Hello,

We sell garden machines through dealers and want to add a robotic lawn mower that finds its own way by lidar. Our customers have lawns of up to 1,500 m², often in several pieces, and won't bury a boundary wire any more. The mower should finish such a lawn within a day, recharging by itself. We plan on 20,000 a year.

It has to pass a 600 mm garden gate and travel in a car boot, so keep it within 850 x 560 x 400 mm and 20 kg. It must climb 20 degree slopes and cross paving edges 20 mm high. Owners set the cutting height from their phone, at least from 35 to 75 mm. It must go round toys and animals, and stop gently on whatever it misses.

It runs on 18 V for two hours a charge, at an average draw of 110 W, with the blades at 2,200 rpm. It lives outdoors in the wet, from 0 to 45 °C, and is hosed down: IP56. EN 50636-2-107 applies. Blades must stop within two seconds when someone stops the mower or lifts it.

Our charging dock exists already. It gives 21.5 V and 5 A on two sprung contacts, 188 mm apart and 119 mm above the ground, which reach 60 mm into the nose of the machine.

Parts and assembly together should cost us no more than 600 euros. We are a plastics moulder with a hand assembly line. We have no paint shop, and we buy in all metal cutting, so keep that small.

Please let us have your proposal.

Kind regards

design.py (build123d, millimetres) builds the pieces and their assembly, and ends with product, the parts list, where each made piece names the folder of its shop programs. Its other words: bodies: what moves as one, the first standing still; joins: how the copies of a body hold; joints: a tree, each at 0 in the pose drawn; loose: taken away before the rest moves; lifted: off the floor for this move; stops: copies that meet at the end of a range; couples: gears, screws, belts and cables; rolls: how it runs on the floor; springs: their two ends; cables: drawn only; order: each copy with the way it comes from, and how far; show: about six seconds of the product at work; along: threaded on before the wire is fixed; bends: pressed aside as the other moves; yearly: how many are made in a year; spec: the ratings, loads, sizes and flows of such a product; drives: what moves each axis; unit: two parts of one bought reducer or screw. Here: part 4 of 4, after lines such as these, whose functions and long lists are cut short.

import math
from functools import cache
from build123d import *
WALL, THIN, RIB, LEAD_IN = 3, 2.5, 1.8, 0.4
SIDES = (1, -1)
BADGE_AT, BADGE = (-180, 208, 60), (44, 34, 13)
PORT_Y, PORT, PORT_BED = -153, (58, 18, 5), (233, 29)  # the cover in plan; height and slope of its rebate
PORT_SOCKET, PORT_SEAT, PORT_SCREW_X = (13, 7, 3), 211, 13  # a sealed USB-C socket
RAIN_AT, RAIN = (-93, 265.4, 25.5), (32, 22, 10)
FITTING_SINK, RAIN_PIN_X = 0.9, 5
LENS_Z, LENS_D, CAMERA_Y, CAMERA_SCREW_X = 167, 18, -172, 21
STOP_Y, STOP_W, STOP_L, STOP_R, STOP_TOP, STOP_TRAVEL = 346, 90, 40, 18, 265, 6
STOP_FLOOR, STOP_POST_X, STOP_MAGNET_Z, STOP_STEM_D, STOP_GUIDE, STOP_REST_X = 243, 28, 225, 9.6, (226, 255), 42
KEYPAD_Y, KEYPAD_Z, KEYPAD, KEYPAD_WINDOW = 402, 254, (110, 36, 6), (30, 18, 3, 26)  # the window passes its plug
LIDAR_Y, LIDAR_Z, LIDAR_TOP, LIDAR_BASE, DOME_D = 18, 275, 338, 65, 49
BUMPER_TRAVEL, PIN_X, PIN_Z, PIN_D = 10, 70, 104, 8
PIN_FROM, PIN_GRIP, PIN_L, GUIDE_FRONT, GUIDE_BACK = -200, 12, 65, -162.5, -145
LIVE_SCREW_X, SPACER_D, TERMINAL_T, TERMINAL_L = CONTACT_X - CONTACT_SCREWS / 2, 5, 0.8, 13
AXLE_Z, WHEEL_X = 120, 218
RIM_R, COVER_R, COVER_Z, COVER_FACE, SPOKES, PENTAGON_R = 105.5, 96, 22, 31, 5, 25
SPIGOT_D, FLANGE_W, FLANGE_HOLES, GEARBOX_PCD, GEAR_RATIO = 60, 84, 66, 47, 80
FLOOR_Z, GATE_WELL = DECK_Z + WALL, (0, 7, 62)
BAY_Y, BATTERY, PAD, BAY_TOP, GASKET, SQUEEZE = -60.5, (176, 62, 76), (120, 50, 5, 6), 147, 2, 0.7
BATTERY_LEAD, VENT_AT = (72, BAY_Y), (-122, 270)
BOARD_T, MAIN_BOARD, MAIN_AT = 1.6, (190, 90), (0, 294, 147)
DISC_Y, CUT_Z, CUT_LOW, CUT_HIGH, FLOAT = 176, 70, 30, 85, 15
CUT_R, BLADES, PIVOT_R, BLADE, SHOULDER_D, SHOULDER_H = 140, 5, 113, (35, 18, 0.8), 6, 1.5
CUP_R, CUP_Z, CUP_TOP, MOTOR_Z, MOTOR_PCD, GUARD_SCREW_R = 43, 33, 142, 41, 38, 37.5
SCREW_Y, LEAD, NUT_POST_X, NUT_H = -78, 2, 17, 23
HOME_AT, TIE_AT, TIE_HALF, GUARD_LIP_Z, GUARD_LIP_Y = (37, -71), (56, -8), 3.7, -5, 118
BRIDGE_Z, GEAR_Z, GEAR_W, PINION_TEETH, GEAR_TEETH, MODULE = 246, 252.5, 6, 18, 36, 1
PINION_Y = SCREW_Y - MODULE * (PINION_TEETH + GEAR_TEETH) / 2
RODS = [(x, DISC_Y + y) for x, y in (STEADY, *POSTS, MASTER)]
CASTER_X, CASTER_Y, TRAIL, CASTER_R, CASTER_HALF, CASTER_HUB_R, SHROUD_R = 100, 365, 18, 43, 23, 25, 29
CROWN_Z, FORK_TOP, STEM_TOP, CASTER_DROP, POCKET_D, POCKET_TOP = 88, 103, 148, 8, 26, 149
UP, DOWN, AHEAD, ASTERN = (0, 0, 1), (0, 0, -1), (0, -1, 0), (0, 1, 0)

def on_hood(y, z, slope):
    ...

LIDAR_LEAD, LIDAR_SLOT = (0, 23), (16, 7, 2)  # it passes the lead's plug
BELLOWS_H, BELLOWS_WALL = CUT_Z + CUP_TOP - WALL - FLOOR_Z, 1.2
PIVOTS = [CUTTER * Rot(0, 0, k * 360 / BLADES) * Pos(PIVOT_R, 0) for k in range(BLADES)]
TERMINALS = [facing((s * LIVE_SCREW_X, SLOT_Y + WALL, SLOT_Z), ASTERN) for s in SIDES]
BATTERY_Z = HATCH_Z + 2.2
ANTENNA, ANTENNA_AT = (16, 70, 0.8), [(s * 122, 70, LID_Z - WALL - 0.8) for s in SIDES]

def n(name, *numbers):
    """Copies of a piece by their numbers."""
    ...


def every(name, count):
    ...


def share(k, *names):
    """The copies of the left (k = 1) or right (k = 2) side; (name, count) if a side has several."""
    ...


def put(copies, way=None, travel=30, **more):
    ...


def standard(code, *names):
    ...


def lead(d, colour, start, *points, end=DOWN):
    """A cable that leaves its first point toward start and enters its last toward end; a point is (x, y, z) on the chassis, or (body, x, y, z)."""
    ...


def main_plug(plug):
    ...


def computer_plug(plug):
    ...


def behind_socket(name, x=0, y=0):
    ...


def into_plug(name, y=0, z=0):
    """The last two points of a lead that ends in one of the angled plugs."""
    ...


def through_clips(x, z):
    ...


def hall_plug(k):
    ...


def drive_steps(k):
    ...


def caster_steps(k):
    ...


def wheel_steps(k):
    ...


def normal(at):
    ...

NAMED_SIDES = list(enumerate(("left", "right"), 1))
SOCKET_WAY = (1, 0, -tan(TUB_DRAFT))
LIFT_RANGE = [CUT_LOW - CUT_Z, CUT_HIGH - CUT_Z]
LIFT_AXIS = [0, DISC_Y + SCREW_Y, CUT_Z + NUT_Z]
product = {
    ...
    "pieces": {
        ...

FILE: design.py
        **standard("ISO7045 M4x10", "Disc screw"), **standard("ISO7045 M4x12", "Hatch screw", "Rod screw", "Shaft screw"),
        **standard("ISO4026 M4x5", "Hub set screw"), **standard("ISO10511 M3", "Contact nut"),
        **standard("ISO7040 M10", "Wheel nut"), **standard("ISO2338 3x10", "Rain sensor pin"),
        **standard("DIN6799 3.2", "Gear clip"), **standard("DIN6799 7", "Bumper clip"), **standard("DIN6799 6", "Caster axle clip"), **standard("DIN6799 8", "Stem clip"),
        **standard("BEARING 6001", "Axle bearing 2RS inner ring", "Axle bearing 2RS outer ring"),
        **standard("BEARING 608", "Caster bearing 2RS inner ring", "Caster bearing 2RS outer ring", "Anti-clog bearing 2RS inner ring", "Anti-clog bearing 2RS outer ring"),
        **{f"{name} magnet": {"bought": f"MAGNET 6x{h}", "finish": "nickel"} for name, h in (("Stop", 6), ("Stem", 3), ("Lift", 3), ("Bumper", 6))},
        "Hatch insert": {"bought": "INSERT M4x8"}, "Blade insert": {"bought": "INSERT M4x8"},
    },
    "bodies": {
        "chassis": ["Tub-1"],
        **{f"{name} wheel": share(k, "Tyre", ("Rim half", 2), ("Rim screw", SPOKES), "Wheel cover", "Inner wheel cover", "Wheel washer", "Wheel nut", "Drive pin", "Axle", "Sleeve O-ring",
                                  "Axle sleeve", "Hub sleeve", ("Axle bearing 2RS inner ring", 2), "Wheel gearbox output") for k, name in NAMED_SIDES},
        **{f"{name} rotor": [f"Wheel motor rotor-{k}"] for k, name in NAMED_SIDES},
        **{f"{name} caster": share(k, "Caster fork", "Caster stem", "Stem clip", "Stem magnet", "Caster axle", "Caster axle clip", ("Caster shim", 2), ("Caster bearing 2RS inner ring", 2)) for k, name in NAMED_SIDES},
        **{f"{name} caster wheel": share(k, "Caster tyre", ("Caster hub half", 2), ("Caster bearing 2RS outer ring", 2)) for k, name in NAMED_SIDES},
        "lift pinion": ["Lift gearmotor shaft-1", "Lift pinion-1", "Pinion retainer-1"],
        "lead screw": ["Lead screw-1", "Lift gear-1", "Gear clip-1"],
        "lift nut": ["Lift nut-1", "Lift magnet-1", *every("Float washer", 2), *every("Float screw", 2)],
        "cutter head": ["Motor cup-1", "Blade motor-1", "Cutter guard-1", "Blade shaft seal-1", "Bellows clamp-2", "Cable tie-1", "Guide bush-1", *every("Guide bush ring", 2),
                        *every("Blade motor screw", 4), *every("Motor screw O-ring", 4), *every("Guard screw", 4)],
        "disc": ["Blade disc-1", "Blade hub-1", "Blade motor rotor-1", "Hub set screw-1", "Anti-clog bearing 2RS inner ring-1", "Shaft washer-1", "Shaft screw-1", *every("Disc screw", 3),
                 *every("Blade insert", BLADES), *every("Blade screw", BLADES)],
        **{f"blade {k}": [f"Blade-{k}"] for k in range(1, BLADES + 1)},
        "anti-clog disc": ["Anti-clog disc-1", "Bearing carrier-1", "Anti-clog bearing 2RS outer ring-1", *every("Anti-clog screw", 3)],
        "bumper": ["Bumper-1", *every("Bumper pin", 2), *every("Bumper clip", 2), *every("Bumper magnet", 2), *every("Bumper buffer", 4)],
        "stop button": ["Stop button-1", "Stop magnet-1", *every("Stop washer", 2), *every("Stop screw", 2)],
        "port cover": ["Port cover-1"],
    },
    "joins": [
        *[[name, "Top shell-1", "glue"] for name in ("Badge-1", "Rain sensor body-1", "Keypad-1")], ["Status light-1", "Badge-1", "glue"],
        *[[f"{name} plug-{k}", f"{name} socket-{k}", "press"] for name, k in (("Camera", 1), ("Signal", 1), ("Signal", 2), ("Charging", 1))],
        *[[name, "Rain sensor body-1", "glue"] for name in every("Rain sensor pin", 2)], ["Stop magnet-1", "Stop button-1", "glue"], ["Lift magnet-1", "Lift nut-1", "press"],
        ["Processor-1", "Computing board-1", "solder"], *[[name, "Lid-1", "glue"] for name in every("Antenna", 2)],
        *[[name, "Tub-1", "glue"] for name in ["Battery pad-1", *every("Harness clip", 4)]], ["Cable tie-1", "Motor cup-1", "tie"],
        # The inserts are melted in hot, and hold by their knurls
        *[[name, "Tub-1", "press"] for name in every("Hatch insert", 6)], *[[name, "Blade disc-1", "press"] for name in every("Blade insert", BLADES)],
        *[[name, "Motor cup-1", "press"] for name in ("Guide bush-1", "Blade shaft seal-1")], ["Lead screw bush-1", "Tub-1", "press"], ["Lead screw bush-2", "Lift bridge-1", "press"],
        ["Lift gear-1", "Lead screw-1", "press"], *[[name, "Lift gearmotor shaft-1", "press"] for name in ("Lift pinion-1", "Pinion retainer-1")],
        ["Anti-clog bearing 2RS outer ring-1", "Bearing carrier-1", "press"],
        # The second clamp grips the bellows on the motor cup in the same way
        ["Bellows clamp-1", "Bellows-1", "clamp"], *[[name, "Bumper-1", "press"] for name in every("Bumper buffer", 4)],
        *[pair for k in (1, 2) for pair in [
            [f"Bumper pin-{k}", "Bumper-1", "press"], [f"Bumper magnet-{k}", f"Bumper pin-{k}", "glue"], [f"Drive pin-{k}", f"Axle-{k}", "press"], [f"Axle seal-{k}", f"Motor flange-{k}", "press"],
            [f"Wheel cover-{k}", f"Rim half-{2 * k}", "snap"], [f"Inner wheel cover-{k}", f"Rim half-{2 * k - 1}", "snap"],
            [f"Caster stem-{k}", f"Caster fork-{k}", "press"], [f"Stem magnet-{k}", f"Caster stem-{k}", "glue"], [f"Caster hub half-{2 * k - 1}", f"Caster hub half-{2 * k}", "weld"],  # by ultrasound
            *[[name, f"Motor flange-{k}", "press"] for name in share(k, ("Axle bearing 2RS outer ring", 2))], *[[name, f"Caster holder-{k}", "press"] for name in share(k, ("Stem bush", 2))],
            *[[f"Caster bearing 2RS outer ring-{j}", f"Caster hub half-{j}", "press"] for j in (2 * k - 1, 2 * k)]]],
    ],
    "joints": [
        *[joint for (_, name), s in zip(NAMED_SIDES, SIDES) for joint in [
            {"name": f"{name} wheel", "type": "hinge", "on": "chassis", "moves": f"{name} wheel", "at": [s * WHEEL_X, 0, AXLE_Z], "axis": [1, 0, 0]},
            {"name": f"{name} rotor", "type": "hinge", "on": "chassis", "moves": f"{name} rotor", "at": [s * 63, 0, AXLE_Z], "axis": [1, 0, 0]},
            {"name": f"{name} caster", "type": "turn-slide", "on": "chassis", "moves": f"{name} caster", "at": [s * CASTER_X, CASTER_Y, FORK_TOP], "axis": [0, 0, 1],
             "range": {"slide": [-CASTER_DROP, 0]}, "lifted": True},
            {"name": f"{name} caster wheel", "type": "hinge", "on": f"{name} caster", "moves": f"{name} caster wheel", "at": [s * CASTER_X, CASTER_Y + TRAIL, CASTER_R], "axis": [1, 0, 0]}]],
        {"name": "lift", "type": "slide", "on": "chassis", "moves": "lift nut", "at": LIFT_AXIS, "axis": [0, 0, 1], "range": LIFT_RANGE},
        {"name": "lead screw", "type": "hinge", "on": "chassis", "moves": "lead screw", "at": LIFT_AXIS, "axis": [0, 0, 1]},
        {"name": "lift pinion", "type": "hinge", "on": "chassis", "moves": "lift pinion", "at": [0, DISC_Y + PINION_Y, GEAR_Z], "axis": [0, 0, 1]},
        # The head rolls on a shaft of the chassis, and only rests on the nut
        {"name": "float", "type": "slide", "on": "lift nut", "moves": "cutter head", "at": [*RODS[3], CUT_Z + CUP_TOP], "axis": [0, 0, 1], "range": [0, FLOAT]},
        {"name": "disc", "type": "hinge", "on": "cutter head", "moves": "disc", "at": [0, DISC_Y, CUT_Z], "axis": [0, 0, 1]},
        *[{"name": f"blade {k}", "type": "hinge", "on": "disc", "moves": f"blade {k}", "at": list(at.position), "axis": [0, 0, 1]} for k, at in enumerate(PIVOTS, 1)],
        {"name": "anti-clog disc", "type": "hinge", "on": "disc", "moves": "anti-clog disc", "at": [0, DISC_Y, CUT_Z], "axis": [0, 0, 1]},
        # A hit on one end also swings the bumper about the other pin
        {"name": "bumper", "type": "slide", "on": "chassis", "moves": "bumper", "at": [0, GUIDE_FRONT, PIN_Z], "axis": [0, 1, 0], "range": [0, BUMPER_TRAVEL]},
        {"name": "stop button", "type": "slide", "on": "chassis", "moves": "stop button", "at": [0, STOP_Y, STOP_FLOOR], "axis": [0, 0, -1], "range": [0, STOP_TRAVEL]},
        {"name": "port cover", "type": "slide", "on": "chassis", "moves": "port cover", "at": [0, PORT_Y, PORT_BED[0]], "axis": [0, 0, 1], "range": [0, 30], "loose": True},
    ],
    "stops": [
        {"joint": "lift", "at": LIFT_RANGE[0], "between": ["Lift nut-1", "Tub-1"]}, {"joint": "lift", "at": LIFT_RANGE[1], "between": ["Float screw-1", "Lift bridge-1"]},
        {"joint": "float", "at": 0, "between": ["Motor cup-1", "Lift nut-1"]}, {"joint": "float", "at": FLOAT, "between": ["Motor cup-1", "Float washer-1"]},
        {"joint": "bumper", "at": 0, "between": ["Bumper clip-1", "Front apron-1"]}, {"joint": "bumper", "at": BUMPER_TRAVEL, "between": ["Bumper-1", "Front apron-1"]},
        {"joint": "stop button", "at": 0, "between": ["Stop washer-1", "Top shell-1"]}, {"joint": "stop button", "at": STOP_TRAVEL, "between": ["Stop button-1", "Top shell-1"]},
        {"joint": "port cover", "at": 0, "between": ["Port cover-1", "Top shell-1"]},
        *[stop for k, name in NAMED_SIDES for stop in [{"joint": f"{name} caster.slide", "at": 0, "between": [f"Caster fork-{k}", f"Stem bush-{2 * k - 1}"]},
                                                       {"joint": f"{name} caster.slide", "at": -CASTER_DROP, "between": [f"Stem clip-{k}", f"Stem bush-{2 * k}"]}]],
    ],
    "bends": [*[[name, "Front apron-1"] for name in every("Bumper buffer", 4)], ["Port cover-1", "Top shell-1"]],
    "couples": [
        *[{"follows": f"{name} rotor", "drive": f"{name} wheel", "ratio": GEAR_RATIO, "between": [f"Wheel motor rotor-{k}", f"Wheel gearbox output-{k}"], "unit": True} for k, name in NAMED_SIDES],
        {"follows": "lead screw", "drive": "lift", "ratio": -360 / LEAD, "between": ["Lead screw-1", "Lift nut-1"]},
        {"follows": "lift pinion", "drive": "lead screw", "ratio": -GEAR_TEETH / PINION_TEETH, "between": ["Lift pinion-1", "Lift gear-1"]},
    ],
    "drives": [
        *[{"joint": f"{name} wheel", "by": [f"Wheel gearmotor-{k}", f"Wheel motor rotor-{k}"], "rated": 7, "peak": 14, "speed": 300} for k, name in NAMED_SIDES],
        {"joint": "disc", "by": ["Blade motor-1", "Blade motor rotor-1"], "rated": 0.43, "peak": 0.9, "speed": 13200},
        {"joint": "lift", "by": ["Lift gearmotor-1", "Lift gearmotor shaft-1"], "rated": 100, "peak": 200, "speed": 3},
    ],
    "rolls": {"along": [0, -1, 0], "wheels": [*[[f"{name} wheel", f"Tyre-{k}"] for k, name in NAMED_SIDES], *[[f"{name} caster wheel", f"Caster tyre-{k}"] for k, name in NAMED_SIDES]]},
    "springs": [
        *[{"copy": f"Bumper spring-{k}", "from": ["bumper", [s * PIN_X, PIN_FROM + PIN_GRIP, PIN_Z]], "to": ["chassis", [s * PIN_X, GUIDE_FRONT, PIN_Z]]} for k, s in enumerate(SIDES, 1)],
        {"copy": "Stop spring-1", "from": ["chassis", [0, STOP_Y, STOP_FLOOR]], "to": ["stop button", [0, STOP_Y, STOP_TOP - THIN]]},
        *[{"copy": f"Relief spring-{k}", "from": ["lift nut", [s * NUT_POST_X, LIFT_AXIS[1], LIFT_AXIS[2] + WALL]], "to": ["cutter head", [s * NUT_POST_X, LIFT_AXIS[1], LIFT_AXIS[2] + NUT_H]]}
          for k, s in enumerate(SIDES, 1)],
        # The bellows is a seal that folds between its two collars, and no spring
        {"copy": "Bellows-1", "from": ["chassis", [0, DISC_Y, FLOOR_Z]], "to": ["cutter head", [0, DISC_Y, FLOOR_Z + BELLOWS_H]]},
    ],
    # Rails: VBAT, 18 V (21 V full) at 14 A rated and 26 A peak, from the battery by four contacts a pole and the main board's 30 A fuse.
    #   The dock charges at 21.5 V and 5 A through the nose contacts, a fuse, a MOSFET and diodes; the controller opens the MOSFET at 21.0 V, and when the pack is under 0 or over 45 C.
    #   The power key or the dock starts the 5 V converter (1 A) and the controller holds it on; it feeds 3.3 V (0.2 A) and switches on the gates' 12 V and the computing board (18 V, 1.3 A).
    # Wheel motors (3 A, 6 A peak, one contact a phase) and blade motor (6 A, 12 A peak, two contacts a phase): a three-phase bridge each on the main board, one lead each for phases and Hall sensors.
    # Lift motor (0.3 A, limited to 0.4 A): H-bridge on the main board, one lead with its encoder. Bumper, caster, lift-home and stop boards: a lead each to the main board, which has the tilt sensor.
    # The stop button, a lost magnet, a fault in either sensor's core or their supply, or a reset of the controller shuts gates in all eleven drive signals until the OK key is pressed:
    #   the bridges then short the windings, which brakes disc and wheels. The controller does the same on lift and tilt.
    # Keypad: main board. Lidar (Ethernet), camera and accessory port (USB, one plug for both), rain sensor, status light, antennas: computing board; the right antenna's plug sits on the radio module itself.
    # The leads of shell and nose end in sealed plugs outside the dry room, whose sockets have pigtails to the boards. A lead of several cores is drawn as its sheath, without its board's plug
    "cables": [
        lead(8, "red", UP, (*BATTERY_LEAD, BATTERY_Z + BATTERY[2] + 12), (50, -70, 190), (12, -54, 182), (26, -14, 186), (84, -4, 186), (130, 40, 168), *through_clips(140.5, 153.5),
             (130, 252, 176), (104, 265, 196), main_plug("battery")),
        *[lead(6, "black", (-s, 0, 0), (s * 31, 0, AXLE_Z), (s * 12, 0, 140), (s * 36, 8, 168), (s * 84, 24, 168), (s * 122, 60, 158), *through_clips(s * 132, 153), (s * 110, 246, 176), (s * 66, 255, 188),
               main_plug(f"{name} wheel")) for (_, name), s in zip(NAMED_SIDES, SIDES)],
        lead(6, "black", UP, *[("cutter head", x, DISC_Y + y, CUT_Z + z) for x, y, z in (
            (-6, TIE_AT[1], MOTOR_Z + 75), (6, TIE_AT[1], CUP_TOP - 1), (32, TIE_AT[1], CUP_TOP + 6), (*TIE_AT, CUP_TOP + 3.2), (77, 3, CUP_TOP + 1), (83, 34, CUP_TOP - 12))],
            (56, 246, 198), (16, 256, 186), main_plug("blade")),
        lead(4, "grey", DOWN, (0, DISC_Y + PINION_Y, BRIDGE_Z - 62), (-22, 52, 162), (-70, 48, 154), (-114, 68, 163), *through_clips(-130, 163), (-120, 256, 172), (-98, 277, 178), main_plug("lift")),
        lead(5, "black", DOWN, computer_plug("link"), (-74, 40, 212), (-108, 90, 198), (-116, 190, 196), (-122, 290, 194), (-124, 340, 188), (-98, 334, 190), main_plug("link")),
        *[lead(2.5, colour, (1, 0, 0), tuple((at * Pos(TERMINAL_L, 0, 2)).position), *way, (124, -130 - s * 1.5, 130), (150, -104 - s * 2, 136), (166 + s * 1.4, -72, 138), *into_plug("charging", z=s * 1.4))
          for s, colour, at, way in zip(SIDES, ("red", "black"), TERMINALS, ([(104, -141, 125)], [(-48, -140, 128), (0, -135, 134), (90, -133, 133)]))],
        *[lead(2.5, colour, (-1, 0, 0), behind_socket("charging", y=s * 1.5), (116, -48 - s * 1.5, 112), (112, -44 - s * 1.5, 144), (126, -6, 164 + s * 1.5), *through_clips(136, 163 + s * 1.5),
               (126, 290, 168 + s * 1.5), (95, 321, 174 + s * 1.5), tuple(Vector(main_plug("charger")) + (-s * 2, 0, 0))) for s, colour in zip(SIDES, ("red", "black"))],
        *[lead(4, "grey", UP, hall_plug(k), (hall_plug(k)[0], -110, 146), (s * 112, -84, 174), (s * 137, -20, 176), *through_clips(s * 142, 163), (s * 132, 300, 180), (s * 84, 334, 180), main_plug(f"{name} bumper"))
          for k, s, name in ((0, 1, "left"), (1, -1, "right"))],
        *[lead(4, "grey", UP, hall_plug(k), (s * 80, 361, 184), (s * 65, 341, 184), main_plug(f"{name} caster")) for k, s, name in ((2, 1, "left"), (3, -1, "right"))],
        lead(4, "grey", UP, hall_plug(4), (72, 94, 162), (104, 74, 165), (126, 84, 163), *through_clips(130, 163), (112, 262, 200), (54, 322, 192), main_plug("lift home")),
        lead(4, "grey", DOWN, hall_plug(5), (16, 356, 190), (-6, 384, 178), (-40, 380, 172), (-46, 352, 182), main_plug("stop")),
        lead(3, "white", DOWN, (KEYPAD_WINDOW[3], KEYPAD_Y, KEYPAD_Z), (42, 404, 234), (84, 404, 232), (108, 388, 237), *into_plug("keypad"), end=(-1, 0, 0)),
        lead(3, "white", DOWN, behind_socket("keypad"), (52, 378, 186), (22, 382, 166), (2, 360, 166), (0, 342, 176), main_plug("keypad")),
        lead(4, "blue", DOWN, (LIDAR_LEAD[0], LIDAR_Y + LIDAR_LEAD[1], LIDAR_Z), (LIDAR_LEAD[0], LIDAR_Y + LIDAR_LEAD[1], 248), (-6, 30, 222), (6, 8, 212), (22, 24, 216), computer_plug("lidar"), end=UP),
        lead(3.5, "black", ASTERN, (0, CAMERA_Y + 16, LENS_Z + 10), (8, -143, 190), (34, -134, 216), (64, -122, 229), (78, -100, 236), *into_plug("camera", z=-1.8), end=(-1, 0, 0)),
        lead(3, "black", ASTERN, (0, PORT_Y + PORT_SOCKET[1] / 2, PORT_SEAT + 3), (6, -137, 221), (26, -124, 232), (58, -114, 238), (71, -98, 241), *into_plug("camera", z=1.8), end=(-1, 0, 0)),
        lead(4.5, "black", DOWN, behind_socket("camera"), (18, -68, 199), (2, -38, 220), computer_plug("camera"), end=UP),
        lead(1.5, "yellow", tuple(-v for v in normal(BADGE_AT)), tuple((on_hood(*BADGE_AT) * Pos(0, 0, -5)).position), (-9, -162, 196), (-26, -146, 203), (-40, -131, 222), (-62, -118, 232), (-72, -96, 238),
             *into_plug("hood", y=1.6), end=(1, 0, 0)),
        *[lead(1.5, "green", tuple(-v for v in normal(RAIN_AT)), tuple((on_hood(*RAIN_AT) * Pos(-s * RAIN_PIN_X, 0, -5)).position), (-10 - 3 * s, -76, 244 + s), (-44, -64, 240 + s), (-70, -72, 240 + s),
               *into_plug("hood", y=-1, z=s), end=(1, 0, 0)) for s in SIDES],
        *[lead(2.5, colour, DOWN, behind_socket("hood", x), (x0, -68, 196), (x1, -38, 220), computer_plug(name), end=UP) for name, colour, x, x0, x1 in (("rain", "green", 2, -28, -22), ("light", "yellow", -2, -14, 18))],
        *[lead(1.2, "black", DOWN, (x, y - 25, z), (s * 96, 40, 204), (s * 76, v, 226), (s * 73, v, 254), (s * 58, v, 262), (u, v, w + BOARD_T))
          for (x, y, z), s, (u, v, w) in zip(ANTENNA_AT, SIDES, map(computer_plug, ("left antenna", "right antenna")))],
    ],
    "order": [
        put("Tub-1"), put(every("Hatch insert", 6), DOWN), put("Vent-1", DOWN), put("Vent nut-1", UP), put("Lead screw bush-1", UP), put("Battery pad-1", DOWN, 90),
        {"group": "charging socket", "steps": [put("Charging socket-1"), put("Socket O-ring-4", SOCKET_WAY, 20)]}, put("@charging socket", [-v for v in SOCKET_WAY], 20), put("Socket nut-4", SOCKET_WAY, 20),
        put(n("Harness clip", 1, 2), (-1, 0, 0), 10), put(n("Harness clip", 3, 4), (1, 0, 0), 10),
        put(every("Bumper board", 2) + every("Hall board", 3), UP, 90), put(every("Hall board screw", 5), UP), put([*every("Guide rod", 3), "Guide shaft-1"], UP),
        put(every("Rod screw O-ring", 4), DOWN), put(every("Rod foot screw", 4), DOWN),
        put("Bellows-1", UP), put("Bellows clamp-1", in_place="opened"),  # both clamps come loose on the bellows' cuffs, and their ears are pinched in place
        {"group": "nut", "steps": [put("Lift nut-1"), put("Lift magnet-1", DOWN), put("Lead screw-1", UP, 75), put(every("Relief spring", 2), UP, 50)]},
        {"group": "cutter", "steps": [
            put("Motor cup-1"), put("Guide bush-1", UP, 50), put(every("Guide bush ring", 2), in_place="opened"), put("Blade shaft seal-1", UP, 120), put(["Blade motor-1", "Blade motor rotor-1"], UP, 150),
            put(every("Motor screw O-ring", 4), DOWN), put(every("Blade motor screw", 4), DOWN), put("@nut", DOWN, 70), put(every("Float washer", 2), UP), put(every("Float screw", 2), UP),
            put("Cable tie-1", in_place="tied")]},
        put("@cutter", UP, 200), put("Bellows clamp-2", in_place="opened"),
        {"group": "bridge", "steps": [put("Lift bridge-1"), put("Lead screw bush-2", DOWN), put(["Lift gearmotor-1", "Lift gearmotor shaft-1"], DOWN), put(every("Lift motor screw", 2), UP),
                                      put("Lift pinion-1", UP), put("Pinion retainer-1", UP)]},
        put("@bridge", UP, 90), put(every("Rod screw", 3), UP), put("Lift gear-1", UP), put("Gear clip-1", (-1, 0, 0), 10),
        *drive_steps(1), *drive_steps(2), *caster_steps(1), *caster_steps(2),
        put("Main board-1", UP, 60), put(every("Main board screw", 8), UP), put("Lid seal-1", UP),
        {"group": "lidar", "steps": [put("Lidar seat-1"), put("Lidar gasket-1", UP), put("Lidar-1", UP), put(every("Lidar screw", 4), DOWN)]},
        {"group": "computer", "steps": [put("Computing board-1"), put("Processor-1", UP), put("Thermal pad-1", UP)]},
        {"group": "shell", "steps": [
            put("Top shell-1"), put("Badge-1", normal(BADGE_AT)), put("Status light-1", [-v for v in normal(BADGE_AT)], 12), put("Rain sensor body-1", normal(RAIN_AT)),
            put("Port socket-1", DOWN, 20), put(every("Port screw", 2), DOWN, 20), put("Port cover-1", UP),
            put(every("Rain sensor pin", 2), normal(RAIN_AT)), put("Keypad-1", UP), put("Stop spring-1", UP), put("Stop button-1", UP, 50), put("Stop magnet-1", DOWN),
            put(every("Stop washer", 2), DOWN), put(every("Stop screw", 2), DOWN), put("Nose fascia-1", DOWN, 80), put(every("Fascia screw", 4), ASTERN, 20), put("Camera-1", ASTERN), put(every("Camera screw", 2), ASTERN)]},
        # The antennas' leads are plugged in before the computing board is raised; the lidar's lead slides into its notch
        {"group": "upper", "steps": [
            put("Lid-1"), *[step for k, name in enumerate(("Camera socket-1", "Signal socket-1", "Signal socket-2"), 1) for step in [
                {"group": f"socket {k}", "steps": [put(name), put(f"Socket O-ring-{k}", UP, 20)]}, put(f"@socket {k}", DOWN, 60), put(f"Socket nut-{k}", UP, 20)]],
            put("Seat gasket-1", UP), put("@lidar", UP, 40), put(every("Seat screw", 4), DOWN), put(every("Antenna", 2), DOWN, 50), put("@computer", DOWN, 90),
            put(every("Computing board screw", 4), DOWN), put("Stop board-1", DOWN, 50), put("Hall board screw-6", DOWN)]},
        put("@upper", UP, 180), put(every("Lid screw", 14), DOWN),
        # The dry room is now shut. The shell's three leads are plugged in as it is lowered, and its screws go in from underneath
        put(["Camera plug-1", *every("Signal plug", 2)], UP, 15), put("@shell", UP, 240), put(every("Shell screw", 6), DOWN, 100),
        put("Battery-1", DOWN, 100), put("Hatch gasket-1", DOWN), put("Battery hatch-1", DOWN), put(every("Hatch screw", 6), DOWN),
        put("Blade hub-1", DOWN, 45), put("Hub set screw-1", ASTERN, 12), put("Cutter guard-1", DOWN, 70), put(every("Guard screw", 4), DOWN),
        {"group": "disc", "steps": [put("Blade disc-1"), put(every("Blade insert", BLADES), DOWN)]}, put("@disc", DOWN, 40), put(every("Disc screw", 3), DOWN),
        {"group": "anti-clog", "steps": [put("Bearing carrier-1"), put(["Anti-clog bearing 2RS inner ring-1", "Anti-clog bearing 2RS outer ring-1"], DOWN), put("Anti-clog disc-1", DOWN), put(every("Anti-clog screw", 3), DOWN)]},
        put("@anti-clog", DOWN), put("Shaft washer-1", DOWN), put("Shaft screw-1", DOWN), put(every("Blade", BLADES), DOWN), put(every("Blade screw", BLADES), DOWN),
        put("Rear skirt-1", DOWN, 180), put(every("Skirt screw", 6), DOWN),
        {"group": "bumper", "steps": [put("Bumper-1"), put(every("Bumper pin", 2), ASTERN, 40), put(every("Bumper magnet", 2), ASTERN), put(every("Bumper spring", 2), ASTERN, 60),
                                      put(every("Bumper buffer", 4), ASTERN)]},
        {"group": "nose", "steps": [put("Front apron-1"), put("Charging panel-1", AHEAD), put(every("Contact spacer", 2), AHEAD), put(every("Charging contact", 2), AHEAD),
                                    put(every("Contact screw", 4), AHEAD), put(every("Ring terminal", 2), ASTERN), put(every("Contact nut", 4), ASTERN), put("@bumper", AHEAD, 50), put(every("Bumper clip", 2), DOWN, 14)]},
        put("@nose", DOWN, 240), put(every("Apron screw", 2), DOWN), put(every("Nose screw", 2), AHEAD), put("Charging plug-1", SOCKET_WAY, 15),
        *wheel_steps(1), *wheel_steps(2),
    ],
    "show": [
        {"move": {"lift": LIFT_RANGE[0] + 5, "disc": -720}, "seconds": 1.5},
        {"move": {"roll": 600, "disc": -3600}, "seconds": 2.5, "steady": True},
        {"move": {"bumper": BUMPER_TRAVEL, "roll": 610, "disc": -3960}, "seconds": 0.4},
        {"move": {"bumper": 0, "roll": 400, "disc": -5040, "lift": LIFT_RANGE[1], "left caster.turn": 180, "right caster.turn": 180}, "seconds": 1.4},
        {"move": {"stop button": STOP_TRAVEL, "disc": -5220}, "seconds": 0.5},
    ],
    "spec": {"size": [508, 730, 338], "grams": 17000, "volts": 18, "watts": 110, "run_hours": 2, "ip": 56, "use": "outdoor, wet", "celsius": [0, 45], "rpm": 2200},
}
